Hi Lena, our council and road-maintenance customers want to stop sending people onto steep banks with machinery. We need a radio-controlled tracked tool carrier: a driverless petrol machine for mowers, sweepers and buckets. It has to work on banks of up to 50° while the operator stands up to 100 m away, and everything must stop if the radio drops out. On level ground it should carry 250 kg, centred half a metre ahead of the coupling. Give it about 17 kW and a top speed of 6 km/h.

The implements already exist, so the coupling is fixed. The drive axis is about 350 mm above the ground, in a 66 mm socket. Three M12 swing bolts hold the implement: one 114 mm to each side, level with the axis, and one 72 mm above it. The drive dog has three 14 mm slots and turns at 825 or 960 rpm, within 2%. The coupling must rise at least 100 mm and drop at least 50 mm. Without an implement, stay within 1,550 mm wide, 1,650 long, 1,250 high and 700 kg, so that it goes on the trailers people own. I want 200 mm of ground clearance when travelling. Branches will drag over it, so reckon with a 1 kN push at the top of whatever fends them off. A dead machine must still roll when it's winched home, and it should hang level from a crane.

We'll build 150 a year at a works cost of about €18,000. We're a steel fabrication shop with a small machine room. There's no money for press tools or dies at that number, and our brake stops at 6 mm plate.

**Design reasoning**

## What a 50° bank asks for

The centre of gravity is estimated at 320 mm above the ground and 196 mm behind the drive axle.

- **Tipping:** across the slope, the belts' middles must stand at least 320 × tan 50° = 381 mm from the centre. I use 572 mm, which tips at 61°. Nose down, the front idlers stand 501 mm ahead of the centre of gravity, which gives 57°.
- **Up the slope:** 596 kg × 9.81 × sin 50° = 4,480 N. At the sprocket's 179 mm pitch radius that is 401 N m a side.
- **Payload, on the level:** 250 kg acts 599 mm ahead of the front idlers, or 1,470 N m. The machine holds it down with 596 × 9.81 × 0.501 = 2,930 N m, twice as much.
- **Uneven ground:** one track may stand on its rear idler and the other on its front one. That twists the axle by (2.65 kN × 0.80 m + 3.20 kN × 0.305 m) / 2 = 1,550 N m.

## Where the sprocket, the lift and the power go

| Choice | Alternative | Why it loses |
|---|---|---|
| Sprocket high, 325 mm up, triangular track | Sprocket at idler height, 142 mm | The 156 mm motor flange would leave 64 mm of clearance; 200 is asked |
| Whole body pitches in a cranked axle | Lift linkage ahead of a fixed body | If it adds 250 mm of reach, the tipping reserve falls from 2.0 to 1.4 |
| Gear-driven PTO | Hydraulic PTO | At 80% efficiency, 17.2 kW becomes 13.8 kW |
| 315 cc wheel motors, direct | 160 cc, direct | About 490 N m at 210 bar, against 401 N m before soil drag and steering |

The pitching body keeps engine, gearbox and coupling on one frame, so the PTO shaft runs nearly straight at every lift angle.

## A shallow axle that has to take the twist

The body needs room in the middle, so the axle there is a closed box only 180 × 30 mm. Its webs are 9.53 mm thick, its floor and bridge 6.35 mm. The twist gives 1.55 × 10⁶ / (2 × 4,032 × 6.35) = 30 N/mm² in the plates. Stress gathers where the middle meets the deep arms, so the webs' corners are rounded to 25 mm in front and 12 mm behind. The peak there, with bending added, must still be worked out for fatigue.

## Track units hung from one side

Each unit hangs on its 19 mm inner cheek, clamped to the arm by six M12 bolts. Two 12 mm spring dowels stop it from pitching. With one track on its rear idler they see 16 kN each, about 220 N/mm² in shear, even without friction. The inner cheek is too thick for our brake and stays flat. The 4.76 mm outer one is joggled.

Two 30210 taper bearings carry each sprocket. The wheels run in sealed 6205 bearings. Circlips locate only the inner bearing of each wheel, so plate tolerances don't load the balls. On a bank the inner beam therefore takes the side load, and is 9.53 mm thick against 6.35. The rear idler moves out 20 mm for tension and in 50 mm for a belt change.

## Drive, lift and PTO against their loads

| Axis | Needs | Has |
|---|---|---|
| Each sprocket | 401 N m at 50° | 800 N m rated, 970 peak |
| Lift | 250 kg × 9.81 × 0.904 m = 2,217 N m | 2 × 15.5 N/mm² × 1,100 mm² × 0.096 m = 3,270 N m at the shortest lever; rated 2,800 |
| PTO, low speed | 17,200 W / 377 rad/s × 97/22 = 201 N m before losses | Clutch, 100 N m × 97/22 = 441 N m |

Two 10 cc pumps turn at 3,600 × 26/30 = 3,120 rpm and give 3,120 × 10/315 = 99 rpm at the sprockets, or about 89 after leakage. With 13 teeth at 86.5 mm pitch that is 6.0 km/h. A spring-applied brake sits in each motor; its torque isn't specified yet and must exceed 401 N m, or 446 if the machine weighs 663 kg. A freewheel hub uncouples the sprocket for towing.

A sliding pinion pair gives 3,600 × 22/97 = 816 rpm and 3,600 × 25/94 = 957 rpm. The tooth ends that meet are pointed, so that they turn the standing PTO into mesh.

## What 150 a year allows

Without press tools, the machine is mostly laser-cut plate with turned fittings. The gear case is the exception: milled from solid, it would start as a block of 257 × 454 × 212 mm, about 67 kg of aluminium. I cast it in sand without cores, with drafted walls and a parting line through the middle wall.

| Pieces | Material | Process |
|---|---|---|
| Axle, body frame | S355 | Laser, weld; pivots bored afterwards |
| Beams, cheeks | S355, zinc plated | Laser; outer cheeks bent |
| Track bosses, spacers, sleeves | 11SMnPb30 | Turned |
| Idler and roller discs | C45 | Turned, induction hardened |
| Sprockets | 450 HB wear steel | Laser |
| Gears, clutch drum | 16MnCr5 | Turned; gears hobbed; case hardened |
| Gear case | A356 | Sand cast, milled |
| Cover, adapter, engine plate | 6061-T6 | Cut from plate, milled |
| Hood, tanks, control box | DC01 | Laser, brake, weld |
| Silencer | 304 stainless | Tube and discs, welded |
| Air duct and hat | 3003 aluminium | Spun |

Engine, pumps, motors, cylinders, clutch, freewheel hubs, bearings, belts and radio are bought.

## Oil, hoses and the stop circuit

The oil tank drops into a deep sump ahead of the pumps, to keep the strainer covered on a bank. The motor hoses leave the arms' tops, loop forward under the hood and have slack for the lift. The hood's leads end in a plug, so it comes off without a tool at a live terminal.

Two stop relays in series feed the solenoids of pumps, brakes and lift, and the clutch's coil. When they drop, the pumps centre, the brakes close, the lift valves shut, the clutch opens and the engine's injection stops.

## Building it and getting back in

1. Weld and coat the axle and frame. Pin the cylinders, lower the frame into the cradle, shim it and fit the pivot pins.
2. Slide in the motors and bolt on the inner track frames. Add sprockets, wheels, outer cheeks and belts, then the outer beams.
3. Build engine and gearbox as one pack and lower it in.
4. Fit the PTO shaft, coupling, cooler, tanks, air cleaner and electrics, then hood, hoop and belly guard.

For a belt change, seven bolts free the outer beam, which slides off its bearings by hand.

## Check against the brief

| Target | Verdict |
|---|---|
| 50° banks | Tipping and torque met by calculation for the bare machine; work with an implement, grip and engine lubrication to be tested. Friction of tan 50° = 1.19 is more than rubber usually finds on turf, so plan spikes or a winch; the engine's maker must release it for 50° or supply a dry sump |
| 250 kg at 500 mm | Met on level ground only; on banks the implement rests on the ground and the lift floats |
| 17 kW | Met, 17.2 kW, but tracks and PTO share it |
| 6 km/h | About 6.0 on the level by calculation, with no margin; to be tested |
| 825 / 960 rpm ± 2% | Met at 3,600 rpm, 816 / 957; the governor must hold 3,565 to 3,680 under load, to be tested |
| Fixed coupling | Met, axis at 349 mm, socket 66, swing bolts at 114 and 72, three 14 mm slots |
| Rise 100, drop 50 mm | Met standing, 117 and 56; while travelling at 9° the rise is only 404 × sin 9° = 63 |
| Width 1,550 | Met, 1,398 over the axle bolts |
| Length 1,650 | Met, 1,389 level, 1,409 with the belts' take-up used, about 1,475 nose up |
| Height 1,250 | Met, 1,036 level, about 1,110 nose down |
| Clearance 200 | Met with the body level, 228 under the axle; missed at full lift, about 120 under the tail. From two inclinometers, one on the body and one on the axle's left arm, zeroed together at the works, the controller is to work out the lift's angle and hold it to 9° while the machine travels (not programmed yet), which leaves 325 − 20 − 640 × sin 9° = 205 under the rails, with 0.4° to spare for errors; implements will ride lower |
| 700 kg | Design mass 596; a sum of estimated groups gives 643 dry, about 663 with oil and fuel, so it must be weighed |
| 1 kN on the guard | To be tested: 187 N/mm² in the hoop's legs. At their bolt holes the 12.7 mm foot plates see 282 N m / ((54 − 13.5) × 12.7² / 6 mm³) = 259 N/mm². This shares the push between two legs; a branch caught above one could put up to 374 N/mm² in that leg and 518 in its foot, above yield. Both must be thickened unless the true share works out lower, and this must be tested too |
| Rolls when dead | Met, by the freewheel hubs. They also uncouple the brakes, and by hand, so on a bank the winch must hold first; whether anyone may step onto it is a question for the buyer |
| Hangs level | Sling holes lie 4 mm from the estimated centre of gravity; to be tested |
| Radio 100 m, stop on loss | To be tested |
| €18,000 | Not costed, which must be done before release; laser-cut plate, one uncored casting and bought drive units serve it |

These weak spots remain:

- At full lift the tail comes down to about 120 mm off the ground, so the engine rails sweep up as skids.
- With the oil a fifth low, the strainer is estimated to stay covered only to about 44°. At 50° with the lift right up, 5 mm of oil over its gauze takes about 7.6 l. So a level switch in the tank's rear wall sits 10 mm under the full mark, where about 8.0 l are left, or 8.0 − 0.3 = 7.7 l with the nose 1° up; a tilt test must confirm this. The switch stops the engine, or keeps it from starting, but only while the body stands within 1° of level, so that a machine stalled on a bank can still drive off. Oil lost on a bank therefore shows only afterwards; that stays open until a second switch is added low in the sump.
- The track frames are rigid, with no recoil spring.
- The hoop fends off branches only up to 950 mm; the air hat reaches 1,036 and the aerial 1,008, so it must be raised or they need a guard. It is no roll-over frame.

design.py (build123d, millimetres) builds the pieces and their assembly, and ends with product, the parts list, where each made piece names the folder of its shop programs. Its other words: bodies: what moves as one, the first standing still; joins: how the copies of a body hold; joints: a tree, each at 0 in the pose drawn; loops: pins that close a linkage; couples: gears, screws, belts and cables; cables: drawn only; order: each copy with the way it comes from, and how far; show: about six seconds of the product at work; carries: the load of its use; yearly: how many are made in a year; spec: the ratings, loads, sizes and flows of such a product; drives: what moves each axis; tools: tool points with their payload; tolerances: datums, sizes and fits that matter, by piece. Part 1 of 7:

FILE: design.py
"""Radio-controlled tracked tool carrier: two triangular track units, a cranked axle and a body that pitches in it."""

import math
from collections import namedtuple
from functools import cache

from build123d import *

# The nose points to -y, y = 0 lies under the sprocket axis, and "left" is -x.

Turned = namedtuple("Turned", "start outside inside", defaults=((),))  # (diameter, length) steps up the z axis from start
Drilling = namedtuple("Drilling", "at way d depth tap tap_depth pitch ream", defaults=(0, 0, 0, 0))
Key = namedtuple("Key", "width height length shaft_depth hub_depth sides", defaults=((1,),))
Bearing = namedtuple("Bearing", "bore outside width split")
Circlip = namedtuple("Circlip", "bore t groove slot lug band gap")
SpringPin = namedtuple("SpringPin", "d length wall")

COARSE = {3: 0.5, 4: 0.7, 5: 0.8, 6: 1, 8: 1.25, 10: 1.5, 12: 1.75, 16: 2}
CLEAR = {3: 3.4, 4: 4.5, 5: 5.5, 6: 6.6, 8: 9, 10: 11, 12: 13.5}
UP, DOWN, RIGHT, LEFT, AFT, AHEAD = (0, 0, 1), (0, 0, -1), (1, 0, 0), (-1, 0, 0), (0, 1, 0), (0, -1, 0)
SIDES = (-1, 1)


def tapped(at, way, size, length, pitch=0):
    """A thread of that length, drilled three pitches deeper."""
    step = pitch or COARSE[size]
    return Drilling(at, way, round(size - step + 0.01, 1), length + 3 * step, size, length, pitch)


def tapped_through(points, top, size, pitch=0):
    """Threads down through a plate whose upper face lies at top."""
    return [tapped((x, y, top), DOWN, size, top + 2 * (pitch or COARSE[size]), pitch) for x, y in points]


def drilled_through(points, top, d):
    return [Drilling((x, y, top), DOWN, d, top + 4) for x, y in points]


def reamed_through(points, top, d):
    return [Drilling((x, y, top), DOWN, math.floor(2 * d - 0.4) / 2, top + 4, ream=d) for x, y in points]


def circle_of(radius, count, start=0, centre=(0, 0)):
    turns = [math.radians(start + 360 * k / count) for k in range(count)]
    return [(centre[0] + radius * math.cos(a), centre[1] + radius * math.sin(a)) for a in turns]


def grid(xs, ys):
    return [(x, y) for x in xs for y in ys]


def box_outline(u0, u1, v0, v1, radius=None):
    return [(u, v, radius) if radius else (u, v) for u, v in ((u0, v0), (u1, v0), (u1, v1), (u0, v1))]


def both_sides(half):
    """The right half of an outline, and its mirror image."""
    return [*half, *[(-x, *rest) for x, *rest in reversed(half)]]


# ---- Stock and standard parts
T15, T2, T3, T5, T6, T8, T10, T13, T16, T19, T25 = 1.52, 1.9, 3.04, 4.76, 6.35, 7.94, 9.53, 12.7, 15.88, 19.05, 25.4
TUBE, TUBE_WALL, SPACER_D = 31.75, 2.4, 23.81
LEAD_IN = 0.5
SEAM = 0.04
RIVET_HOLE = 4.3  # for 4 mm blind rivets, with room for the powder coat
PRESS, CONE_FIT = 0.04, 0.03  # interference of bushes and taper cups, and of taper cones
SEAT_FIT, JOURNAL_FIT = 0.012, 0.008  # interference of ball bearings in their bores (K7) and on their shafts (k5)
B6204, B6205, B6206, B2206 = Bearing(20, 47, 14, 28.6), Bearing(25, 52, 15, 33.6), Bearing(30, 62, 16, 42), Bearing(30, 62, 20, 40)
B3204 = Bearing(20, 47, 20.6, 30)
CLIP_47, CLIP_52, CLIP_62 = Circlip(47, 1.75, 49.5, 1.85, 6.4, 4.4, 7.3), Circlip(52, 2, 55, 2.15, 6.7, 4.7, 7.6), Circlip(62, 2, 65, 2.15, 7.3, 5.5, 8.1)  # DIN 472
TAPER_BORE, TAPER_D, TAPER_W = 50, 90, 21.75  # taper roller bearing 30210
KEY_6, FEATHER_KEY, KEY_8 = Key(6, 6, 32, 3.5, 2.8), Key(6, 6, 80, 4, 2.3), Key(8, 7, 36, 4, 3.3, SIDES)  # DIN 6885; the PTO's keys lie in opposite pairs
SPLINE_TEETH, SPLINE_PITCH_D, SPLINE_D, SPLINE_ROOT_D = 14, 29.63, 31.7, 26.8  # SAE 1 1/4 inch, 12/24 pitch
CRANK_KEY, PUMP_KEY = Key(6.35, 6.35, 70, 3.2, 3.4), Key(4.76, 4.76, 22, 2.6, 2.4)  # 1/4 and 3/16 inch square keys
CLINCH_HOLE, STANDOFF_HOLE = {5: 6.4, 6: 8.7}, 4.2

# ---- Track units: outlines are (y, z) or (y, z, corner radius); u runs outward from the middle of the belt
HALF_GAUGE, AXLE_Z = 572, 325
BELT_W, CARCASS, LUG_H, LINKS = 250, 16, 42, 34
BELT_SECTION = both_sides([(66, 0), (BELT_W / 2, 9), (BELT_W / 2, CARCASS)])
LUG_ROWS = [(5, 42, 17, 11, CARCASS + 14), (14, 38, 19, 8, CARCASS + LUG_H), (60, 12, 21, 8, CARCASS + LUG_H),
            (112, -1, 22, 7, CARCASS + LUG_H), (BELT_W / 2 - 1, -2, 22, 19, CARCASS + 2)]  # u, lead, half base, half top, height
HORN_U, HORN_H, DRIVE_HOLE = 23, 32, (22, 40)
IDLER_R, ROLLER_R, SPROCKET_R, SPROCKET_TEETH = 84, 78, 171, 13
RUN_Z = LUG_H + CARCASS
FRONT_IDLER, REAR_IDLER = (-305, RUN_Z + IDLER_R), (800, RUN_Z + IDLER_R)
ROLLERS = grid((145, 420), (RUN_Z + ROLLER_R - 1,))  # the machine's weight beds them 1 into the rubber
WHEELS = [FRONT_IDLER, *ROLLERS, REAR_IDLER]
CHEEK_U, DISC_U, DISC_W = 61, 34, 24
# Above the beams, two opposite bends set the outer cheek in toward the hub.
# The inner cheek carries the whole unit on the axle and is too thick for the brake, so it stays flat
SET_IN, JOGGLE_Z, JOGGLE_ANGLE, JOGGLE_R, JOGGLE_WINDOW = 18, 245, 30, 8, (114, 31)
INNER_FACE, OUTER_FACE = CHEEK_U + T19, CHEEK_U + T5
HUB_FACE = OUTER_FACE - SET_IN
BEAM_U = INNER_FACE + T6
OUTER_BEAM_T, INNER_BEAM_T = T6, T10  # the inner beam locates the wheels, and so takes all their side load
BEAM_FACE = {-1: BEAM_U + INNER_BEAM_T, 1: BEAM_U + OUTER_BEAM_T}
FRAME_BOLTS, STAY_BOLT, SLIDE_CLAMP = [(-230, 222), (-135, 126), (35, 126), (285, 126), (335, 226)], (-75, 176), (705, 206)
SLEEVED_BOLTS = [*FRAME_BOLTS, STAY_BOLT]
BEAM_FOOT = [(-285, 250, 20), (-374, 165, 30), (-374, 112, 30), (-328, 66, 30), (826, 66, 30), (872, 112, 30), (872, 180, 30), (752, 242, 20)]
OUTER_BEAM = [*BEAM_FOOT, (545, 248, 20), (400, 212, 5), (382, 212, 5), (378, 246, 8), (85, 250, 10), (55, 234, 30), (-55, 234, 30), (-85, 250, 10)]
INNER_BEAM = [*BEAM_FOOT, (545, 246, 20), (-90, 244, 20)]
CHEEK = [(-280, 222, 10), (-160, 104, 20), (638, 104, 15), (638, 184, 8), (726, 184, 10), (726, 226, 10), (680, 234, 40), (195, 404, 40), (-100, 404, 40)]
NOTCH_H, INNER_NOTCH_W = 25, 92  # round the roller axles; the inner cheek also clears the heads of the boss screws
# The bosses are bored right through, H7. Two circlips locate each wheel's inner bearing, and its outer one floats, so the plates' thickness puts no load on
# the balls. The outer beam slides off its four bearings by hand, and they stay on their axles
BOSS_SPIGOT, BOSS_D, BOSS_H, BOSS_SCREW_R, BOSS_SEAT, BOSS_BORE = 56, (88, 82), (16, 8), 36, 4, B6205.outside + 0.02
AXLE_BOSS = Turned(-5, [(BOSS_SPIGOT, 5), *zip(BOSS_D, BOSS_H)], [(BOSS_BORE, 5 + sum(BOSS_H))])
BOSS_GROOVES, SLIDE_BOSS_GROOVES, INNER_SLIDE_BOSS_GROOVES = ([(CLIP_52, seat - CLIP_52.slot), (CLIP_52, seat + B6205.width)]
                                                              for seat in (BOSS_SEAT, OUTER_BEAM_T + BOSS_SEAT, INNER_BEAM_T + BOSS_SEAT))
FIXED_BOSS_SCREWS = [screw for wheel in WHEELS[:3] for screw in circle_of(BOSS_SCREW_R, 2, 0, wheel)]
BOSS_HOLES = [tapped((x, y, 0), UP, 8, 12) for x, y in circle_of(BOSS_SCREW_R, 2)]
DISC_BORE, ABUTMENT_D, JOURNAL_L = 32, 31.5, B6205.width - 0.3  # a 6205 asks for shoulders of 30.6 at the least
AXLE_END_U = {face: BEAM_FACE[face] + BOSS_SEAT + JOURNAL_L for face in SIDES}
INNER_HALF, AXLE_HALF = ([(DISC_BORE + PRESS, DISC_W), (ABUTMENT_D, BEAM_FACE[face] + BOSS_SEAT - DISC_U - DISC_W), (B6205.bore + JOURNAL_FIT, JOURNAL_L)]
                         for face in SIDES)
ROLLER_AXLE = Turned(-AXLE_END_U[-1], [*INNER_HALF[::-1], (37, 2 * DISC_U), *AXLE_HALF])
ROLLER_AXLE_HOLES = [tapped((0, 0, face * AXLE_END_U[face]), (0, 0, -face), 10, 22) for face in SIDES]
END_WASHER = Turned(0, [(31.75, 6)], [(CLEAR[10], 6)])
IDLER_DISC, ROLLER_DISC = (Turned(0, [(2 * r, DISC_W)], [(DISC_BORE, DISC_W)]) for r in (IDLER_R, ROLLER_R))
# The spacers' spigots pass through the cheeks and carry the sleeves. Their pilots enter both beams, and so put each wheel's two bosses in line
SPIGOT_D, SHOULDER_D, SPIGOT_L, SPACER_PILOT = 20, 28.575, BEAM_U - CHEEK_U - 0.3, (15, 5)
SPACER_END_U = CHEEK_U + SPIGOT_L + SPACER_PILOT[1]
CROSS_SPACER = Turned(-SPACER_END_U, [SPACER_PILOT, (SPIGOT_D, SPIGOT_L), (SHOULDER_D, 2 * CHEEK_U), (SPIGOT_D, SPIGOT_L), SPACER_PILOT])
SPACER_HOLES = [tapped((0, 0, s * SPACER_END_U), (0, 0, -s), 10, 27) for s in SIDES]
INNER_SLEEVE, SPACER_SLEEVE = (Turned(0, [(SHOULDER_D, BEAM_U - face)], [(SPIGOT_D + 0.2, BEAM_U - face)]) for face in (INNER_FACE, OUTER_FACE))
STAY_NUT = Turned(-5, [(SHOULDER_D, 5), (SPIGOT_D + PRESS, SPIGOT_L)], [(8.5, 5 + SPIGOT_L)])  # pressed into a cheek where the sprocket leaves no room for a spacer
CLAMP_NUT_H = BEAM_U - T6 - OUTER_FACE
CLAMP_NUT = Turned(-4.5, [(SPIGOT_D + PRESS, 4.5), (SHOULDER_D, CLAMP_NUT_H)], [(8.5, 4.5 + CLAMP_NUT_H)])
STAY_NUT_HOLES, CLAMP_NUT_HOLES = ([tapped((0, 0, top), DOWN, 10, top - nut.start + 3)] for nut, top in ((STAY_NUT, SPIGOT_L), (CLAMP_NUT, CLAMP_NUT_H)))
# Each rear boss and its slide plate ride on a beam. A screw pushes both back through a yoke, and the rearmost bolts then clamp them
# Outward, the idler takes up 39 mm of belt. With the outer beam's seven bolts out and that beam off, it goes in by 50,
# which gives 97 mm for the 90 that the horns need over its disc
TAKE_UP, OUTER_TAKE_UP, YOKE_Y, YOKE_TAB, BLOCK_Y, SLIDE_PLAY = (-50, 20), (-1, 20), 692, 30, 615, 0.3
SLIDE_GAPS = (OUTER_BEAM_T + SLIDE_PLAY, INNER_BEAM_T + SLIDE_PLAY)
SLIDE_PLATE = [(680, 112, 8), (780, 92, 15), (818, 92, 15), (850, 125, 15), (850, 172, 20), (775, 224, 15), (670, 224, 8), (670, 188, 8), (680, 176, 8)]
SLIDE_SCREW_TURN = 37
SLIDE_SCREWS = [circle_of(BOSS_SCREW_R, 1, 180 + s * SLIDE_SCREW_TURN, REAR_IDLER)[0] for s in SIDES]
SLIDE_BOSS, INNER_SLIDE_BOSS = (Turned(0, [(BOSS_SPIGOT, gap), (BOSS_D[0], BOSS_H[0] - SLIDE_PLAY), (BOSS_D[1], BOSS_H[1])], [(BOSS_BORE, gap + sum(BOSS_H) - SLIDE_PLAY)])
                                for gap in SLIDE_GAPS)
SLIDE_BOSS_HOLES, INNER_SLIDE_BOSS_HOLES = ([tapped((*circle_of(BOSS_SCREW_R, 1, s * SLIDE_SCREW_TURN)[0], gap), UP, 8, 14) for s in SIDES] for gap in SLIDE_GAPS)
SLIDE_BUSH_D = 12.7
SLIDE_BUSH, INNER_SLIDE_BUSH = (Turned(0, [(SLIDE_BUSH_D, gap)], [(8.5, gap)]) for gap in SLIDE_GAPS)
SPANNER_WINDOW = [(498, 138, 10), (592, 138, 10), (592, 214, 10), (498, 214, 10)]  # to the tension screw, through the two inner plates
TENSION_BLOCK_HOLES = [*[tapped((0, 0, s * CHEEK_U), (0, 0, -s), 10, 33) for s in SIDES], tapped((-TUBE / 2, 0, 0), RIGHT, 16, TUBE + 4)]
# Both greased taper bearings of a sprocket sit back to back in the hub ring, and a lock nut sets their play; these u run inward
HUB_SPIGOT, RING_NOSE, HUB_MOUTH, SEAL_W, CUP_W, CUP_GAP = 104, 24, 12, 10, 17, 10
CUP_U = (RING_NOSE + HUB_MOUTH + TAPER_W, RING_NOSE + HUB_MOUTH + TAPER_W + CUP_GAP)
HUB_NUT_U, HUB_NUT_D, HUB_NUT_H, HUB_PITCH = CUP_U[1] + TAPER_W, 70, 13, 1.5
ARM_X, RING_D, MOTOR_FLANGE_T, MOTOR_D, MOTOR_PILOT = 440, 156, 22, 112, 100
RING_DEEP, RING_L = INNER_FACE - RING_NOSE, HALF_GAUGE - INNER_FACE - ARM_X - MOTOR_FLANGE_T
HUB_RING = Turned(-RING_DEEP, [(HUB_SPIGOT, RING_DEEP), (RING_D, RING_L)],
                  [(TAPER_D - PRESS, HUB_MOUTH + TAPER_W), (80, CUP_GAP), (TAPER_D - PRESS, CUP_W), (92, INNER_FACE + RING_L - CUP_U[1] - CUP_W - 5), (MOTOR_PILOT, 5)])
# Six bolts clamp cheek, ring and motor to the arm. Two spring dowels, driven through all four once the bolts are in, hold the unit against pitching;
# they take plain drilled holes, and their slots give where these lie up to 0.4 apart
MOTOR_BOLT_R, HUB_DOWEL_R, HUB_DOWEL = 66, 67, SpringPin(12, 80, 2.5)
MOTOR_BOLTS, HUB_DOWELS = circle_of(MOTOR_BOLT_R, 6, 0, (0, AXLE_Z)), circle_of(HUB_DOWEL_R, 2, 90, (0, AXLE_Z))
FLANGE_BOLTS, FLANGE_DOWELS = circle_of(MOTOR_BOLT_R, 6, 30), circle_of(HUB_DOWEL_R, 2)  # the same about the hub, with x up
HUB_RING_HOLES = [*drilled_through(FLANGE_BOLTS, RING_L, CLEAR[12]), *drilled_through(FLANGE_DOWELS, RING_L, HUB_DOWEL.d)]
GUARD_FLANGE_D, GUARD_FLANGE_T, GUARD_SPIGOT_L, GUARD_TOP, GUARD_BORE, HUB_BOLT_R = 142, 8, 4.5, 33.5, 76, 63
WRAP_GUARD = Turned(-GUARD_SPIGOT_L, [(HUB_SPIGOT, GUARD_SPIGOT_L), (GUARD_FLANGE_D, GUARD_FLANGE_T), (110, GUARD_TOP - GUARD_FLANGE_T)],
                    [(GUARD_BORE, GUARD_SPIGOT_L + GUARD_TOP)])
WRAP_GUARD_HOLES = drilled_through(circle_of(HUB_BOLT_R, 3), GUARD_FLANGE_T, CLEAR[6])
# The motor's shaft passes free through the sprocket's and drives it by the freewheel hub; turning the dial uncouples the two for towing
DIAL_U, DIAL_D, DIAL_T, DIAL_TURN, HANDLE_SCREWS, HANDLE_TILT = HUB_FACE + GUARD_TOP - 8, 72, 6.5, 120, grid((-20, 20), (0,)), 72
FREEWHEEL_D, FREEWHEEL_FLANGE_T, DRIVER_D, DRIVER_U = 68, 10, 42, (-34, 8)
SPROCKET_PILOT, SPROCKET_FLANGE_D, SPROCKET_FLANGE_T, PILOT_L = 63, 112, 14, 19
SPROCKET_BOLT_R, SPROCKET_BOLTS = 45, 6
HUB_THREAD_L, HUB_RELIEF, SHAFT_FROM, CONE_U = 12, (47.5, 4), HUB_NUT_U + HUB_NUT_H + 0.5, RING_NOSE + HUB_MOUTH
TAPER_JOURNAL = (TAPER_BORE + CONE_FIT, SHAFT_FROM - HUB_THREAD_L - HUB_RELIEF[1] - CONE_U)
SPROCKET_SHAFT = Turned(-SHAFT_FROM, [(TAPER_BORE, HUB_THREAD_L), HUB_RELIEF, TAPER_JOURNAL, (60, CONE_U - T16 / 2 - SPROCKET_FLANGE_T),
                                      (SPROCKET_FLANGE_D, SPROCKET_FLANGE_T), (SPROCKET_PILOT - 0.3, PILOT_L)],
                        [(33, SHAFT_FROM - CONE_U), (DRIVER_D + 1, CONE_U - T16 / 2 + PILOT_L)])
SPROCKET_SHAFT_HOLES = [tapped((x, y, -T16 / 2), DOWN, 12, SPROCKET_FLANGE_T + 4) for x, y in circle_of(SPROCKET_BOLT_R, SPROCKET_BOLTS)]

# ---- Axle: webs are (x, z)
ARM_Y, ARM_TOP, ARM_LOW, FLOOR_Z, BRIDGE_Z, PIVOT_X = 90, 418, 228, 236, 266, 223
# Uneven ground twists the axle, most where its shallow middle meets the arms; so the webs are thick, and their corners there well rounded
WEB_T, FRONT_ROOT_R, REAR_ROOT_R = T10, 25, 12
ARM_INSIDE = ARM_Y - WEB_T
WEB_END = [(232, FLOOR_Z), (345, ARM_LOW), (ARM_X, ARM_LOW), (ARM_X, ARM_TOP), (236, ARM_TOP)]
FRONT_WEB = both_sides([*WEB_END, (211, BRIDGE_Z, FRONT_ROOT_R)])
REAR_WEB = both_sides([*WEB_END, (204, 355, 6), (204, BRIDGE_Z, REAR_ROOT_R)])
ARM_RIB = [(234, FLOOR_Z + 2), (246, FLOOR_Z + 2), (284, ARM_TOP), (272, ARM_TOP)]
GUARD_BOLTS, GUARD_X, GUARD_BLOCK = grid((-178, 178), (250,)), 203, (32, 28)
WEB_HOLES = tapped_through(GUARD_BOLTS, WEB_T, 6)
END_PLATE_HOLES = [*tapped_through(MOTOR_BOLTS, T16, 12), *drilled_through(HUB_DOWELS, T16, HUB_DOWEL.d)]
HOSE_SLOT, HOSE_CLAMP_AT, CLAMP_FOOT = (295, -5, 84, 84), (315, -68, 455), 27
AXLE_TILT_AT, AXLE_TILT_SCREWS = (325, 56), grid((295, 355), (56,))  # on the left arm; with the body's inclinometer it gives the lift's angle
ARM_TOP_HOLES = tapped_through([(HOSE_CLAMP_AT[0] + CLAMP_FOOT, HOSE_CLAMP_AT[1]), *AXLE_TILT_SCREWS], T6, 6)
PIVOT_D, PIVOT_SCREW_R = 40, 30
PIVOT_PLATE_HOLES = tapped_through(circle_of(PIVOT_SCREW_R, 4, 45, (0, AXLE_Z)), T13, 8)
PIVOT_PIN = Turned(-50, [(PIVOT_D - 0.05, 50), (80, 10)])
PIVOT_PIN_HOLES = [Drilling((x, y, 10), DOWN, CLEAR[8], 14) for x, y in circle_of(PIVOT_SCREW_R, 4, 45)]
EYE_X = 380
# Slings go through the rear holes, which lie over the centre of gravity; the windows ahead of them take the lashing straps
SLING_AT, SLING_D = (200, 450), 36
LIFTING_EYE = [(-85, ARM_TOP), (ARM_Y, ARM_TOP), (ARM_Y, 330), (106, 330, 10), (SLING_AT[0] + 34, 425, 25), (SLING_AT[0] + 34, 482, 28), (66, 478, 6), (62, 494, 20),
               (8, 524, 35), (-85, 445, 10)]
EYE_WINDOW = [(-58, 436, 8), (50, 436, 10), (44, 480, 15), (10, 503, 20)]
LIFT_X, CYLINDER_FOOT, CYLINDER_HEAD, CYLINDER_PIN_D, CYLINDER_EYE_W = 229, (118, 300), (274, 578), 20, 30
CYLINDER_L, CYLINDER_CLOSED, CYLINDER_STROKE = math.dist(CYLINDER_FOOT, CYLINDER_HEAD), 286.9, 48.5
BARREL_L, BARREL_D, PISTON_D, ROD_D, ROD_COLLAR_AT = 186, 55, 45, 25, 90
LIFT_RANGE = (-17, 8)  # the cylinders' own ends are the stops
FOOT_LUG = [(ARM_Y, 250), (141, 276, 20), (141, 316, 20), (ARM_Y, 345)]
ROD_LUG = [(251, 555, 20), (297, 555, 20), (314, 637, 5), (241, 623, 5)]
LIFT_TOWER = [(241, 623, 5), (254, 502, 30), (178, 290, 5), (250, 290, 5), (272, 365, 40), (345, 530, 40), (322, 639, 5)]  # inner lug, down to the bed rail
FOOT_LUG_HOLES, ROD_LUG_HOLES, TOWER_HOLES = ([Drilling((*at, t), DOWN, 19.5, t + 8, ream=CYLINDER_PIN_D)]
                                              for at, t in ((CYLINDER_FOOT, T8), (CYLINDER_HEAD, T8), (CYLINDER_HEAD, T16)))
FOOT_PIN, HEAD_PIN = (Turned(-length, [(CYLINDER_PIN_D - 0.1, length), (28, 3)]) for length in (inner + TUBE + T8 + 0.3 for inner in (T8, T16)))
FOOT_PIN_HOLES, HEAD_PIN_HOLES = ([tapped((0, 0, pin.start), UP, 8, 16)] for pin in (FOOT_PIN, HEAD_PIN))

# ---- Body frame
PTO_Z, NOSE_X, NOSE_Y, NOSE_LOW, NOSE_TOP, GEARBOX_Y, FRAME_X, DECK_Z = 349, 105, -385, 300, 412, 150, 198, 360
NOSE_IN, NOSE_FROM, BULKHEAD_Y, DECK_TOP = NOSE_X - T8, NOSE_Y + T13, GEARBOX_Y - T13, DECK_Z + T6
PIVOT_BOSS_D = 63.5
PIVOT_BULGE = [(-60, NOSE_LOW, 10), (-34, 284, 15), (34, 284, 15), (60, NOSE_LOW, 10), (BULKHEAD_Y, NOSE_LOW)]
NOSE_SIDE = [(NOSE_FROM, NOSE_TOP), (NOSE_FROM, NOSE_LOW), (-270, 275, 20), (-122, 275, 10), (-104, NOSE_LOW, 10), *PIVOT_BULGE, (BULKHEAD_Y, NOSE_TOP)]
PIVOT_CHEEK = [(-138, DECK_Z), (-138, 280, 10), (-120, 280, 8), (-104, NOSE_LOW, 10), *PIVOT_BULGE, (BULKHEAD_Y, DECK_Z)]
HATCH = [(-181, 410, 5), (-156, 373, 8), (-188, 290, 8), (-290, 290, 10), (-358, 303, 8), (-358, 345, 8), (-322, 365, 8), (-322, 410, 5)]
HATCH_SCREWS, HATCH_BOLTS, HATCH_WINDOW = grid((-222,), (322, 399)), [(-309, 340), (-346, 316)], (-265, 358, 58, 56)
HOSE_ELBOW = (-348, 388)
NOSE_SIDE_HOLES = [*tapped_through(HATCH_BOLTS, T8, 8), *tapped_through(HATCH_SCREWS, T8, 6)]
STRAP_Y, STRAP_FOOT_Z = 55, 345
PIVOT_CHEEK_HOLES = tapped_through([(STRAP_Y, STRAP_FOOT_Z)], T6, 6)
STOP_Y, LIFT_STOP, STOP_AT, STOP_BOLTS, STOP_SCREWS = PIVOT_CHEEK[0][0], (50.8, 76.2, 62), (165, 319.5), [(14, -21), (14, 21), (-13, 0)], [(-16, -29), (-16, 29)]
STOP_PLATE_BOLTS, STOP_PLATE_SCREWS = ([(STOP_AT[0] + x, STOP_AT[1] + z) for x, z in holes] for holes in (STOP_BOLTS, STOP_SCREWS))
LIFT_STOP_HOLES = [*[tapped((x, y, 0), UP, 10, 20) for x, y in STOP_BOLTS], *[tapped((x, y, 0), UP, 6, 12) for x, y in STOP_SCREWS]]
# The bosses are faced and bored in line after welding. The body drops in with 3 mm a side to spare, and shims picked to suit then leave 0.2
PIVOT_FACE, PIVOT_SHIM, FACING_STOCK = PIVOT_X - 5, 2.8, 2
PIVOT_BOSS_L = PIVOT_FACE + FACING_STOCK - NOSE_IN
PIVOT_BOSS = Turned(FACING_STOCK - PIVOT_BOSS_L, [(PIVOT_BOSS_D, PIVOT_BOSS_L)], [(41, PIVOT_BOSS_L)])
BUSH_D, BUSH_SEAT = 44, 34
FLANGE_SCREWS = [(s * x, z) for s in SIDES for x, z in ((54, 353), (83, 349), (83, 391))]
PTO_HOUSING_D = 80
NOSE_FRONT_HOLES = tapped_through(FLANGE_SCREWS, T13, 10)
COOLER_SCREWS = grid((-75, 75), (-240, -352))
TILT_SENSOR_AT, TILT_SCREWS = (0, 10), grid((-30, 30), (10,))
HOOD_BUFFERS = grid((-38, 38), (-359,))
SHOCK_VALVE, SHOCK_VALVE_AT = (64, 50, 32), (25, 92)  # teed into both lift lines, it spills a bump or a pressure that the piston has raised
SHOCK_SCREWS = [(SHOCK_VALVE_AT[0] + s * 24, SHOCK_VALVE_AT[1] - 14) for s in SIDES]
NOSE_TOP_HOLES = tapped_through([*COOLER_SCREWS, *TILT_SCREWS, *HOOD_BUFFERS, *SHOCK_SCREWS], T6, 6)
CASE_BOLTS = grid((-143, 143), (335, 405))
BULKHEAD = both_sides([(FRAME_X, 280, 5), (FRAME_X, 394, 10), (165, 425, 15)])
BULKHEAD_HOLES = tapped_through(CASE_BOLTS, T13, 12)
VALVE_BLOCK, VALVE_BLOCK_AT = (76.2, 190, 63), (152, 38)
VALVE_SCREWS = [(30, -87), (0, 86)]
DECK_HOLES = tapped_through([(VALVE_BLOCK_AT[0] + x, VALVE_BLOCK_AT[1] + y) for x, y in VALVE_SCREWS], T6, 6)
ENGINE_Z, ENGINE_SHIM, BED_Y, BED_X = 341, 1, (434, 636), 192  # the engine is centred by the gearbox, and its feet are shimmed to the bed
RAIL_TOP = ENGINE_Z - ENGINE_SHIM - T5
# The solid rails are deepest where the lift towers stand on them. Behind the engine they sweep up as skids, 118 mm off the ground at full lift
TAIL_Y, TAIL_X, TAIL_Z = (766, 814), 216, 420
BED_RAIL = [(GEARBOX_Y, 286), (470, 282, 300), (640, 305, 80), (770, 384, 40), (TAIL_Y[1], 386, 10), (TAIL_Y[1], TAIL_Z - T6), (760, TAIL_Z - T6, 8), (642, RAIL_TOP, 8),
            (268, RAIL_TOP, 8), (245, 388, 10), (GEARBOX_Y, 388)]
ENGINE_BOLTS = grid((-95, 95), (462, 610))
POST_Y, POST_TOP, DISC_AT, POST_DISC_D = 790, 840, (820, 812), 96
TUBE_IN = LIFT_X - TUBE / 2
POST_X, RAIL_X = TUBE_IN - T5 - TUBE / 2, TUBE_IN - T16 - TUBE / 2
# Three bars between the tail plate and a bow on the posts guard the fuel tank in reversing; they stand 24 mm behind it
GUARD_BAR_Y, GUARD_BAR_X, BOW_Z, BOW_W, BOW_INSIDE_X, BOW_R = 910, (-115, 0, 115), 775, 40, 180, 45
GUARD_END = GUARD_BAR_Y + BOW_W / 2
SIDE_TUBE, TUBE_BEND_R = [(838, 798), (330, 630), (-140, 542)], 70
RIB_Y, STAY_POST_Y, RIB_IN = -134, -66, 168
FRONT_RIB = [(RIB_IN, DECK_TOP), (FRAME_X, DECK_TOP), (FRAME_X, 478, 20), (252, 522, 15), (252, 556, 10), (236, 568, 10), (204, 568, 15), (RIB_IN, 505, 20)]
NOSE_GUSSET = [(NOSE_X, DECK_TOP), (RIB_IN, DECK_TOP), (RIB_IN, 385), (140, NOSE_TOP, 10), (NOSE_X, NOSE_TOP)]  # on the right, the valve block's hoses pass here
TAB_Y, TAB_BOLTS = 410, [(388, 700), (432, 700)]
TUBE_TAB = [(372, 632, 5), (448, 657, 5), (448, 716, 8), (372, 716, 8)]
HOOP_FOOT, HOOP_TOP, HOOP_R, HOOP_SEAT = (342, 126), (248, 197, 934), 75, 4  # its legs splay out, and it leans back
HOOP_PLATE = box_outline(HOOP_FOOT[0] - 27, HOOP_FOOT[0] + 27, HOOP_FOOT[1] - 25, HOOP_FOOT[1] + 90, 12)
OUTRIGGER_BOLTS = grid(HOOP_FOOT[:1], (HOOP_FOOT[1] + 38, HOOP_FOOT[1] + 72))
PAD_Y = (276, 366)
OUTRIGGER = [(RAIL_X - TUBE / 2, PAD_Y[0]), (250, PAD_Y[0], 20), (HOOP_PLATE[0][0], 205, 30), *HOOP_PLATE[:2], (HOOP_PLATE[1][0], 265, 30), (270, PAD_Y[1], 30),
             (RAIL_X - TUBE / 2, PAD_Y[1])]
CABLE_CLAMP_AT = (255, 354)  # on the left, it holds the starter cable and the earth lead off the tail pipe
CABLE_CLAMP_SCREW = (CABLE_CLAMP_AT[0] - CLAMP_FOOT, CABLE_CLAMP_AT[1])
OUTRIGGER_HOLES = [*tapped_through(OUTRIGGER_BOLTS, T13, 12), *tapped_through([CABLE_CLAMP_SCREW], T13, 6)]
PAD_BOLTS = grid((RAIL_X,), (PAD_Y[0] + 18, PAD_Y[1] - 18))
PAD_HOLES = tapped_through(PAD_BOLTS, T13, 12)
HOOP_FOOT_Z = RAIL_TOP + 2 * T13
# Each tank stand is a channel: its web is welded to the nose's side, and its two flanges to the nose's top
STAND_Y, STAND_LOW, STAND_TOP, STAND_FLANGE, STAND_FLANGE_TOP, STAND_WINDOWS = (-80, 110), 385, 732, 32, 668, [(120, 568, 650), (120, 432, 483)]  # width, from, to
OIL_TANK_BOLTS = grid((-55, 85), (712,))
STRAP_SCREW_Z = 536
# The hood's leads, to the isolator and the lamps, end in a plug under its left skirt, so that it comes off without a tool at a live terminal
SOCKET, SOCKET_AT, HOOD_PLUG_L, POLE_Z = (66, 46, 24), (-35, 538), 48, 12
SOCKET_SCREWS = [(SOCKET_AT[0] + along, SOCKET_AT[1]) for along in (-5, 22)]

# ---- Gearbox; shafts are turned about y, and their z is the distance behind the cover's front face
MODULE, BACKLASH, TEETH_W = 2, 0.12, 16
LOW_PINION, LOW_WHEEL, HIGH_PINION, HIGH_WHEEL, CRANK_TEETH, IDLER_TEETH, PUMP_TEETH = 22, 97, 25, 94, 26, 37, 30
CRANK_Z = PTO_Z + MODULE * (LOW_PINION + LOW_WHEEL) // 2
IDLER_Z = CRANK_Z + MODULE * (CRANK_TEETH + IDLER_TEETH) // 2
PUMP_Z = IDLER_Z + MODULE * (IDLER_TEETH + PUMP_TEETH) // 2
WALL_AT, WALL_T, BOSS_AT, PAD_AT, CASE_END, CASE_WALL, CASE_DRAFT, CASE_STOCK = 116, 10, 138, 112, 237, 7, 1.5, 2.5
PLATE_AT, ENGINE_AT = CASE_END + T13, CASE_END + T13 + T25
ENGINE_Y = GEARBOX_Y + ENGINE_AT
GEAR_ROOM = [((0, PTO_Z), 113), ((0, CRANK_Z), 70)]
CLUTCH_ROOM = [((0, CRANK_Z), 86), ((0, PUMP_Z), 86)]
COVER_SCREWS = both_sides([(58, 249), (116, 349), (85, 446), (42, 527)])
COVER_DOWELS = both_sides([(100, 291)])
ADAPTER_SCREWS, ADAPTER_DOWELS = both_sides([(63, 404), (89, 556), (63, 660)]), both_sides([(88, PUMP_Z)])
CASE_DOWEL, PLATE_DOWEL, DOWEL_SLIP, CASE_BOSS_D = (6, 20), (6, 35), 0.03, 20
# Two oil baths, each with a vented filler, a level plug and a drain. The wheels dip 48 mm into theirs; the pump pinion dips 3 and the clutch plates 19
FILLER_AT, LEVEL_AT, DRAIN_AT = (-45, 475), (62, 305), (0, 251)  # gear room, through the cover
CLUTCH_FILLER_AT, SUMP_BOSSES, SUMP_BOSS_D, SUMP_BOSS_END, SUMP_PLUG_AT = (-62, 545), [(-84, 450), (0, 375)], 28, 166, 150  # clutch room
CLUTCH_SEAL = (28, 38, 7)
# The engine plate is bolted to the engine's face and carries the pump drive; four screws through the adapter's ears then draw it onto the case
ENGINE_PILOT, PILOT_RECESS, ENGINE_BOLT_CIRCLE, CRANK_D, CRANK_L = 146.05, 4.5, 196.85, 28.575, 85  # SAE J609 face, 1 1/8 inch shaft
PLATE_SCREWS, ENGINE_SCREWS, ADAPTER_OPENING_R = circle_of(ENGINE_BOLT_CIRCLE / 2, 4, 45, (0, CRANK_Z)), grid((-118, 118), (415, 602)), 75
PUMP_PILOT, PUMP_SCREWS, PUMP_SHAFT_D, PUMP_SHAFT_L, PUMP_SHOULDER = 82.55, grid((-53.2, 53.2), (PUMP_Z,)), 19.05, 32, 8  # SAE J744 A, two bolts, keyed 3/4 inch shaft
CLUTCH_SCREWS = circle_of(31, 3, 60, (0, CRANK_Z))
SHIFT_AT, SHIFT_TRAVEL, RAIL_D = (45, CRANK_Z + 12), 35, 12.7  # 16 out of the low wheel, 3 of neutral, 16 into the high wheel
ACTUATOR_SCREWS = [(SHIFT_AT[0], SHIFT_AT[1] + s * 27) for s in SIDES]
COVER = both_sides([(52, 233, 30), (116, 288, 30), (128, 318, 12), (160, 318, 12), (160, 422, 12), (112, 422, 12), (92, 470, 30), (54, 541, 20)])
ADAPTER = both_sides([(60, 378, 30), (136, 398, 15), (136, 432, 15), (93, 445, 12), (93, 532, 20), (101, 546, 20), (101, 572, 12), (136, 585, 15), (136, 619, 15), (58, 688, 30)])
LOW_AT, FORK_GAP, FORK_GROOVE = 27.5, 19.5, (33, 10)
FORK_COLLAR_W = (FORK_GAP - FORK_GROOVE[1]) / 2
POINT_DEEP = 3.2  # the ends that meet in a shift are pointed, so that they turn the standing PTO into mesh
HIGH_AT = LOW_AT + TEETH_W + FORK_GAP + SHIFT_TRAVEL
SHAFT_SHOULDER, SHAFT_END = 0.2, 178
INPUT_D, OUTPUT_D = B6204.bore + JOURNAL_FIT, B6206.bore + JOURNAL_FIT
INPUT_SHAFT = Turned(12, [(INPUT_D, T25 + SHAFT_SHOULDER - 12), (23.95, WALL_AT - T25 - SHAFT_SHOULDER), (INPUT_D, SHAFT_END - 0.3 - WALL_AT)])
INPUT_HOLES = [tapped((0, 0, SHAFT_END - 0.3), DOWN, 8, 17)]
INPUT_KEYS = [(FEATHER_KEY, 70, 23.95), (KEY_6, 160, B6204.bore)]
CLUSTER_BORE = 24
GEAR_CLUSTER = Turned(LOW_AT, [(MODULE * (LOW_PINION + 2), TEETH_W), (38.6, FORK_COLLAR_W), FORK_GROOVE, (44, FORK_COLLAR_W), (MODULE * (HIGH_PINION + 2), TEETH_W)],
                      [(CLUSTER_BORE, 2 * TEETH_W + FORK_GAP)])
COLLAR_AT, COLLAR_W = 64, 12
OUTPUT_SHAFT = Turned(-44, [(OUTPUT_D, COLLAR_AT + 44), (38, COLLAR_W), (OUTPUT_D, WALL_AT + 15 - COLLAR_AT - COLLAR_W)])
OUTPUT_KEYS = [(KEY_8, -24, 30), (KEY_8, 45, 30), (KEY_8, 96, 30)]
LOW_WHEEL_BLANK = Turned(T25, [(41, LOW_AT - T25), (MODULE * (LOW_WHEEL + 2), TEETH_W), (52, COLLAR_AT - LOW_AT - TEETH_W)], [(30, COLLAR_AT - T25)])
HIGH_HUB = WALL_AT - SHAFT_SHOULDER - COLLAR_AT - COLLAR_W
HIGH_WHEEL_BLANK = Turned(COLLAR_AT + COLLAR_W, [(52, HIGH_AT - COLLAR_AT - COLLAR_W), (MODULE * (HIGH_WHEEL + 2), TEETH_W),
                                                 (41, WALL_AT - SHAFT_SHOULDER - HIGH_AT - TEETH_W)], [(30, HIGH_HUB)])
WHEEL_TOOLING = circle_of(70, 3, 30)  # they hold a wheel on the mill
LOW_WHEEL_HOLES, HIGH_WHEEL_HOLES = ([Drilling((x, y, at + TEETH_W), DOWN, d, TEETH_W + 4) for spots, d in ((circle_of(60, 6), 25), (WHEEL_TOOLING, CLEAR[6])) for x, y in spots]
                                     for at in (LOW_AT, HIGH_AT))
DRUM_AT, DRUM_END, DRUM_BORE, DRUM_DEEP, DRUM_BACK, DRUM_SLOT, DRUM_SLOTS = 161, 221, 88, 26, 7, 13, 6
CLUTCH_DRUM = Turned(DRUM_AT, [(110, DRUM_DEEP + DRUM_BACK), (56, DRUM_END - DRUM_AT - DRUM_DEEP - DRUM_BACK)],
                     [(DRUM_BORE, DRUM_DEEP), (CRANK_D, DRUM_END - DRUM_AT - DRUM_DEEP)])
DRUM_SCREW_AT, CRANK_KEY_AT, CRANK_SHOULDER = 206, 228, ENGINE_AT - 5
DRUM_HOLES = [tapped((28, 0, DRUM_SCREW_AT), LEFT, 8, 13)]
# Three small gears take the pumps' 3120 rpm off the crankshaft at 9.8 m/s, which hobbed and hardened flanks and a dip of oil bear
TRAIN_AT, PINION_HUB_D = 232, 44
TRAIN_END = TRAIN_AT + TEETH_W
PUMP_PINION = Turned(DRUM_END, [(PINION_HUB_D, TRAIN_AT - DRUM_END), (MODULE * (CRANK_TEETH + 2), TEETH_W), (PINION_HUB_D, CRANK_SHOULDER - TRAIN_END)],
                     [(CRANK_D, CRANK_SHOULDER - DRUM_END)])
IDLER_SHIM, IDLER_HUB, IDLER_SEAT_D, PIN_SEAT_D, PIN_HEAD, PIN_RECESS = 4, (60, 13), B3204.outside - 0.02, 24, (30, 3), (31, 8)  # the seat is N7, as the outer ring turns
IDLER_BEARING_AT, IDLER_FROM = PLATE_AT - IDLER_SHIM - B3204.width, TRAIN_AT - IDLER_HUB[1]
IDLER_GEAR = Turned(IDLER_FROM, [IDLER_HUB, (MODULE * (IDLER_TEETH + 2), TEETH_W)],
                    [(IDLER_SEAT_D, PLATE_AT - IDLER_SHIM - IDLER_FROM), (41, TRAIN_END - PLATE_AT + IDLER_SHIM)])
IDLER_GROOVES = [(CLIP_47, IDLER_BEARING_AT - CLIP_47.slot)]
IDLER_PIN = Turned(IDLER_BEARING_AT + 0.3, [(B3204.bore + JOURNAL_FIT, B3204.width + IDLER_SHIM + 0.2), (PIN_SEAT_D + PRESS, T25 - PIN_RECESS[1] - 0.5), PIN_HEAD])
IDLER_PIN_HOLES = [tapped((0, 0, IDLER_PIN.start), UP, 8, 17)]
# The pump gear is a quill: its socket slides on the pumps' shaft, and a bearing in the engine plate, next to the teeth, takes their force
QUILL_FROM, QUILL_D, QUILL_KEYWAY, PUMP_KEY_AT = PAD_AT + PUMP_SHOULDER + 0.5, 34, 26, PAD_AT + (PUMP_SHOULDER + PUMP_SHAFT_L) / 2
QUILL_JOURNAL = B6204.bore + 0.012  # k6
PUMP_GEAR = Turned(QUILL_FROM, [(QUILL_D, TRAIN_AT - QUILL_FROM), (MODULE * (PUMP_TEETH + 2), TEETH_W), (26, PLATE_AT - TRAIN_END), (QUILL_JOURNAL, B6204.width)])
QUILL_HOLES = [Drilling((0, 0, QUILL_FROM), UP, 18.5, 30, ream=PUMP_SHAFT_D),
               Drilling((QUILL_D / 2, 0, QUILL_FROM + QUILL_KEYWAY), LEFT, 6, QUILL_D / 2)]  # the keyway runs out in the cross hole, which lets oil in
FORK_AT, FORK_JAW = LOW_AT + TEETH_W + (FORK_GAP - T10) / 2, FORK_GROOVE[0] / 2 + 0.3
FORK_REACH = math.dist(SHIFT_AT, (0, CRANK_Z))
SHIFT_FORK = [(-8, -26, 3), (20, -26, 10), (FORK_REACH + 12, -11, 8), (FORK_REACH + 12, 11, 8), (20, 26, 10), (-8, 26, 3)]
FORK_HOLES = [Drilling((FORK_REACH, 0, T10), DOWN, RAIL_D - 0.2, T10 + 6, ream=RAIL_D), tapped((FORK_REACH + 12, 0, T10 / 2), LEFT, 5, 8)]
SHIFT_RAIL = Turned(-SHIFT_TRAVEL - 3, [(RAIL_D - 0.05, SHIFT_TRAVEL + 127)])
RAIL_SEAL, RAIL_SEAL_SEAT = (12.5, 1.8), (15.6, 2.4)  # O-ring, squeezed 18%, and its recess under the actuator
SHIFT_RAIL_HOLES = [tapped((0, 0, SHIFT_RAIL.start), UP, 6, 13)]
# The PTO shaft hangs between a cardan joint and one self-aligning bearing, so the welded nose needn't be in line with the gearbox
CARDAN_AT, CARDAN_L, CARDAN_HUB, CARDAN_SWING, CARDAN_BORE = -74, 140, (52, 42), 73, 30.03
PTO_REAR = CARDAN_AT - CARDAN_L / 2 + 40
CARDAN_HOLES = [tapped((0, CARDAN_HUB[0] / 2, PTO_REAR - 20), AHEAD, 8, 12)]
DOG_AT = NOSE_Y - GEARBOX_Y
PTO_BEARING_AT, PTO_COLLAR, SOCKET_D = DOG_AT + 48, (86, 4), 66
PTO_SHAFT = Turned(DOG_AT + 8, [(OUTPUT_D, 40 + B2206.width), (34.92, PTO_REAR - 40 - PTO_BEARING_AT - B2206.width), (OUTPUT_D, 40)])
PTO_KEYS = [(KEY_8, DOG_AT + 28, 30), (KEY_8, PTO_REAR - 20, 30)]
PTO_SHAFT_HOLES = [tapped((0, 0, PTO_SHAFT.start), UP, 10, 18)]
PTO_DOG = Turned(DOG_AT - 3, [(52, 49), (39, 2)], [(38, 10.7), (30, 40.3)])
DOG_SLOTS, DOG_SLOT_W, DOG_SLOT_DEEP = 3, 14, 8
# The flange is centred on the housing's spigot, and clamps its collar in the nose. A circlip behind the bearing takes the implement's push
PTO_HOUSING = Turned(DOG_AT - 3, [(SOCKET_D - 0.05, 3), PTO_COLLAR, (PTO_HOUSING_D - 0.3, 71)], [(56, 51), (B2206.outside - SEAT_FIT, 27)])
PTO_CLIP_AT = PTO_BEARING_AT + B2206.width
PTO_GROOVES = [(CLIP_62, PTO_CLIP_AT)]

# ---- Coupling flange, (x, z)
FLANGE_X, EAR_X, EAR_TOP, SWING_X, SWING_TOP_Z, SWING_GAP = 126, (85, 135), 432, 114, 421, 15
FLANGE_Y, FLANGE_LOW, FLANGE_TOP = NOSE_Y - T19, 318, 395

COUPLING_FLANGE = both_sides([(28, 301, 15), (56, FLANGE_LOW, 15), (FLANGE_X, FLANGE_LOW, 5), (FLANGE_X, PTO_Z - SWING_GAP / 2), (99, PTO_Z - SWING_GAP / 2, 3),
                              (99, PTO_Z + SWING_GAP / 2, 3), (FLANGE_X, PTO_Z + SWING_GAP / 2), (FLANGE_X, 392, 8), (EAR_X[1], 403, 8), (EAR_X[1], EAR_TOP, 8),
                              (EAR_X[0], EAR_TOP, 6), (EAR_X[0], 405, 3), (72, 405, 8), (67, FLANGE_TOP, 8)])
HOOK_X, HOOK_SCREW_Z = 114, (400, 418)
# The three DIN 444 M12 eye bolts swing on grooved pins. A spring pin, driven in from the front, lies in each groove and locks its pin both ways
SWING_PIN, SWING_HEAD_D, SWING_BOLT_L, LUG_X, LUG_FOOT = (12, 60), 25, 55, 23, 38
LOCK_PIN, LOCK_AT, LOCK_GROOVE = SpringPin(3, 16, 0.6), 13, (8.6, 3.6)
GROOVED_PIN = Turned(0, [(SWING_PIN[0] - 0.03, SWING_PIN[1] - LOCK_AT - LOCK_GROOVE[1] / 2), LOCK_GROOVE, (SWING_PIN[0] - 0.03, LOCK_AT - LOCK_GROOVE[1] / 2)])
SIDE_LOCKS, LUG_LOCKS = both_sides([(SWING_X - SWING_PIN[0] / 2, FLANGE_LOW + LOCK_AT)]), [(SWING_PIN[1] / 2 - LOCK_AT, SWING_TOP_Z - SWING_PIN[0] / 2)]
SWING_HOLES = [*drilled_through(SIDE_LOCKS, T19, LOCK_PIN.d),
               *[Drilling((s * SWING_X, FLANGE_LOW, T19 / 2), AFT, 11.8, SWING_PIN[1] + 2, ream=SWING_PIN[0]) for s in SIDES]]
# The top bolt's fork spans the socket. It is reamed first, as the ears stand in the drill's way, then welded on through its thickness and dressed
SWING_LUG = both_sides([(LUG_FOOT, FLANGE_TOP), (LUG_FOOT, FLANGE_TOP + 2), (LUG_X, FLANGE_TOP + 4, 12), (LUG_X, SWING_TOP_Z + 12, 4), (SWING_GAP / 2, SWING_TOP_Z + 12),
                        (SWING_GAP / 2, SWING_TOP_Z - SWING_HEAD_D / 2 - 0.1)])
SWING_LUG_HOLES = [*drilled_through(LUG_LOCKS, T19, LOCK_PIN.d), Drilling((LUG_X, SWING_TOP_Z, T19 / 2), LEFT, 11.8, 2 * LUG_X + 4, ream=SWING_PIN[0])]
SWING_OUT, SWING_DOWN, SWING_NUT_AT = 48, 30, 30
SWING_RANGES = [[-110, 79], [-79, 110], [-149, 0]]
CATCH_HOOK = [(NOSE_Y, 390), (-366, 390, 3), (-366, 462, 2), (-378, 462, 2), (-392, 444, 22), (-420, 444, 26), (-438, 468, 2), (-446, 464, 2),
              (-424, EAR_TOP + 0.5, 30), (NOSE_Y, EAR_TOP + 0.5)]
HOOK_HOLES = [tapped((NOSE_Y, z, T13 / 2), RIGHT, 6, 12) for z in HOOK_SCREW_Z]

# ---- Hood: corners of the right side's outer skin
HOOD_REAR, HOOD_PEAK, HOOD_BROW, HOOD_TOP, BROW_Z, FACE_TOP, FACE_FOOT = 144, -80, -360, 802, 714, (-382, 675), (-359, 430)
WALL_X, WALL_TAPER, WALL_LEAN = 240, 0.1, 0.03
SHOULDER, SKIRT = Vector(28, 0, -30), Vector(28, 20, -27)
CREASE, CREASE_FRONT_Z, CORNER_Y, CORNER_FOOT_Y, FLARE_FOOT = [(HOOD_REAR, 654), (-20, 645)], 544, -333, -325, (212, 439)
FACE_X, GRILLE_X = (171, 153), (132, 132, 117, 117, 91)
REAR_VENT, FRONT_VENT = [(120, 706), (120, 742), (-42, 742), (-18, 692)], [(-52, 680), (-82, 728), (-312, 655), (-296, 598)]
GRILLE_HOLE, GRILLE_PITCH, VENT_MESH, GUARD_MESH = 3, 5.5, (5, 9), (7, 12)
STRAP_AT, STRAP_SCREW_X = (-199, -343), (-67, -44, 44, 67)
HOOD_STRAP_HOLES = tapped_through(grid(STRAP_SCREW_X, (0,)), T5, 5)
SKIRT_BOLT_AT = (18, 92)
HOOD_STAY_HOLES = tapped_through(grid(SKIRT_BOLT_AT, (0,)), T6, 6)
LAMP_AT, ISOLATOR_D, ISOLATOR_Z, ISOLATOR_SCREWS = (180, -64), 42, 598, grid((-19, 19), (-20, 20))
LAMP_LEAD_Y, LAMP_LEAD_HOLE = -9, 9

# ---- Tanks
FUEL_TANK, FUEL_TANK_AT = (348, 140, 340), (0, 800, 520)  # width, length, height, and the middle of the underside
TANK_BOSS_L, TANK_PORT_L, NECK_L, FITTING_PROUD = 40, 16, 16, 6
TANK_BOSS = Turned(-TANK_BOSS_L, [(SPACER_D, TANK_BOSS_L)])
TANK_BOSS_HOLES = [tapped((0, 0, 0), DOWN, 10, 22)]
TANK_PORT = Turned(-TANK_PORT_L, [(28.57, TANK_PORT_L)], [(14.5, TANK_PORT_L)])
TANK_PORT_HOLES = [tapped((0, 0, 0), DOWN, 16, TANK_PORT_L + 3, 1.5)]
FILLER_NECK = Turned(-NECK_L, [(50.8, NECK_L)], [(34, NECK_L)])
FILLER_NECK_HOLES = [tapped((0, 0, 0), DOWN, 36, NECK_L + 4, 2)]
UPPER_TANK_BOLT, LOWER_TANK_BOLT = (824, 826), (POST_Y, 560)
BREATHERS, FUEL_FILLER, FUEL_OUTLET, FUEL_SENDER = [(-12, 812), (42, 812)], (125, 820), (60, 800), (92, 765)
# The oil tank holds 9 l. It lies over the pumps and drops ahead of them into a deep sump, whose strainer stays covered on a 50 degree bank at any lift.
# Its rear end stands out behind the hood, with the filler and a sight glass at the oil's level
OIL_TANK_X, SUMP_Y, SUMP_Z, TRAY_Z, OIL_TANK_REAR, OIL_TANK_TOP, OIL_LEVEL = NOSE_X - FITTING_PROUD, (-210, -90), 500, 672, 212, 765, 735
OIL_FLOOR = [(SUMP_Y[0], SUMP_Z), (SUMP_Y[1], SUMP_Z), (SUMP_Y[1], TRAY_Z), (OIL_TANK_REAR, TRAY_Z), (OIL_TANK_REAR, OIL_TANK_TOP)]
OIL_ROOF = [OIL_FLOOR[-1], (-120, OIL_TANK_TOP), (SUMP_Y[0], 735), OIL_FLOOR[0]]
# The oil comes back through a diffuser at the sump's floor, and must rise over a baffle to reach the strainer
OIL_FILLER, SIGHT_GLASS_X, BAFFLE_X, BAFFLE_H, BAFFLE_NOTCH = (-40, 180), -60, 27, 150, 15
OIL_DRAIN, OIL_SUCTION, OIL_RETURN = grid((-78, -8, 64), (sum(SUMP_Y) / 2,))
LEVEL_SWITCH_AT = (0, OIL_LEVEL - 10)  # (x, z) in the rear wall; about 8 l are left there, and a 50 degree bank takes 7.6
FUSE_BOX, FUSE_BOX_AT, FUSE_COVER_H = (110, 84, 112), (-96, 800), 70
FUSE_BOX_SCREWS = [(FUSE_BOX_AT[0], FUSE_BOX_AT[1] + s * 51) for s in SIDES]
# Lift valves. A pressure and a return gallery run low along the block, under the valves' noses; each row of two valves shares a high cross hole,
# which is one side of the cylinders. So either side is fed, drained or shut off, and with both drained the body floats. The relief valve
# sets the pressure, or lets the pump idle; its cross hole drops into the return gallery, which rises to the filter
PRESSURE_X, RETURN_X, WORK_ROWS, RELIEF_Y, FILTER_Y, GALLERY_Z, CROSS_Z, GALLERY_D = -19, 19, (-4, 32), 68, -58, 17, 40, 12.5
BLOCK_SIDE, BLOCK_END, BLOCK_TOP = VALVE_BLOCK[0] / 2, VALVE_BLOCK[1] / 2, VALVE_BLOCK[2]
VALVES, RELIEF_AT, FILTER_AT = grid((PRESSURE_X, RETURN_X), WORK_ROWS), (PRESSURE_X, RELIEF_Y), (0, FILTER_Y)
CARTRIDGES, PORT_SPOT, BLOCK_SPOT_D, WORK_SPOT_D = [*VALVES, RELIEF_AT], 0.5, 26, 21
NOSE_BORE, NOSE_DEEP, NOSE_LEAD_AT, NOSE_LEAD, COLLAR_SEAT = 14, 48, 29, 1.8, (21.8, 2.4)  # each cavity: reamed for the nose seal, with a 30 degree lead-in, and the collar's O-ring seat
BLOCK_PORTS = [tapped((x, PORT_SPOT - BLOCK_END, z), AFT, 16, 13, 1.5) for x, z in ((PRESSURE_X, GALLERY_Z), (0, CROSS_Z))]  # oil in and out
WORK_PORTS = [tapped((BLOCK_SIDE - PORT_SPOT, y, CROSS_Z), LEFT, 12, 15, 1.5)._replace(depth=BLOCK_SIDE - PRESSURE_X) for y in WORK_ROWS]
GALLERY_PLUGS = [tapped(at, way, 14, 13, 1.5)._replace(depth=depth) for at, way, depth in (
    ((RETURN_X, BLOCK_END, GALLERY_Z), AHEAD, BLOCK_END - FILTER_Y), ((BLOCK_SIDE, RELIEF_Y, CROSS_Z), LEFT, BLOCK_SIDE - PRESSURE_X),
    ((RETURN_X, RELIEF_Y, BLOCK_TOP), DOWN, BLOCK_TOP - GALLERY_Z))]
NOSE_BORES = [Drilling((x, y, BLOCK_TOP), DOWN, NOSE_BORE - 0.5, NOSE_DEEP, ream=NOSE_BORE) for x, y in CARTRIDGES]
CAVITY_THREADS = [tapped((x, y, BLOCK_TOP), DOWN, 20, 16, 1.5)._replace(depth=30) for x, y in [*CARTRIDGES, FILTER_AT]]
BLOCK_DRILLINGS = [
    *[Drilling((x, y, BLOCK_TOP), DOWN, CLEAR[6], BLOCK_TOP + 4) for x, y in VALVE_SCREWS],
    *[Drilling(port.at, AFT, GALLERY_D, y - port.at[1]) for port, y in zip(BLOCK_PORTS, (RELIEF_Y, FILTER_Y))], *GALLERY_PLUGS,
    Drilling((RETURN_X, FILTER_Y, BLOCK_TOP), DOWN, GALLERY_D, BLOCK_TOP - GALLERY_Z),  # inside the filter's sealing ring
]
VALVE_BLOCK_HOLES = [*BLOCK_DRILLINGS, *BLOCK_PORTS, *WORK_PORTS, *NOSE_BORES, *CAVITY_THREADS]

# ---- Cooling air, combustion air and exhaust
# The fan draws its air under the hat, through screen and duct, along the cowl's trunk over the cylinders and down its back to the blower's mouth.
# The cowl's two ends lean, so that its foot passes between the bed rails
COWL_TOP, COWL_UNDER, COWL_FLOOR, COWL_NOSE, COWL_FRONT, COWL_BACK = 800, 735, 348, 474, 650, 712
COWL_X, COWL_LEAN = (-126, 168), 0.08  # at its floor
COWL_SECTION = [(COWL_NOSE, COWL_UNDER), (COWL_NOSE, COWL_TOP), (COWL_BACK, COWL_TOP), (COWL_BACK, COWL_FLOOR), (COWL_FRONT, COWL_FLOOR), (COWL_FRONT, COWL_UNDER)]
BLOWER_MOUTH, BLOWER_COLLAR, COWL_GASKET, COWL_SCREWS = 174, 202, (206, 216), circle_of(94, 4, 45, (0, CRANK_Z))
INTAKE_AT, DUCT_H, HAT_TOP = (112, 560), 161, 1027
DUCT_SECTION, DUCT_HOLE = [(0, 0), (108, 0, 8), (112, DUCT_H - 57, 80), (136, DUCT_H, 8), (149, DUCT_H + 3)], 150
HAT_SECTION = [(0, 0), (60, 0, 100), (150, 9, 12), (156, 42)]
DUCT_SCREWS = circle_of(88, 4, 45)
DUCT_HOLES = [Drilling((x, y, 0), DOWN, CLEAR[6], 5) for x, y in DUCT_SCREWS]
SCREEN_Z = COWL_TOP + T15 + DUCT_H + 3
INTAKE_POST_L = SCREEN_Z - COWL_UNDER - T15  # it stands in the trunk, and clamps that to a pillar of the engine
INTAKE_POST = Turned(0, [(19.05, INTAKE_POST_L)])
INTAKE_POST_HOLES = [tapped((0, 0, 0), UP, 10, 20), tapped((0, 0, INTAKE_POST_L), DOWN, 10, 22)]
HAT_SLEEVE_L = HAT_TOP - SCREEN_Z - 2 * T15
HAT_SLEEVE = Turned(0, [(SPACER_D, HAT_SLEEVE_L)], [(CLEAR[10], HAT_SLEEVE_L)])
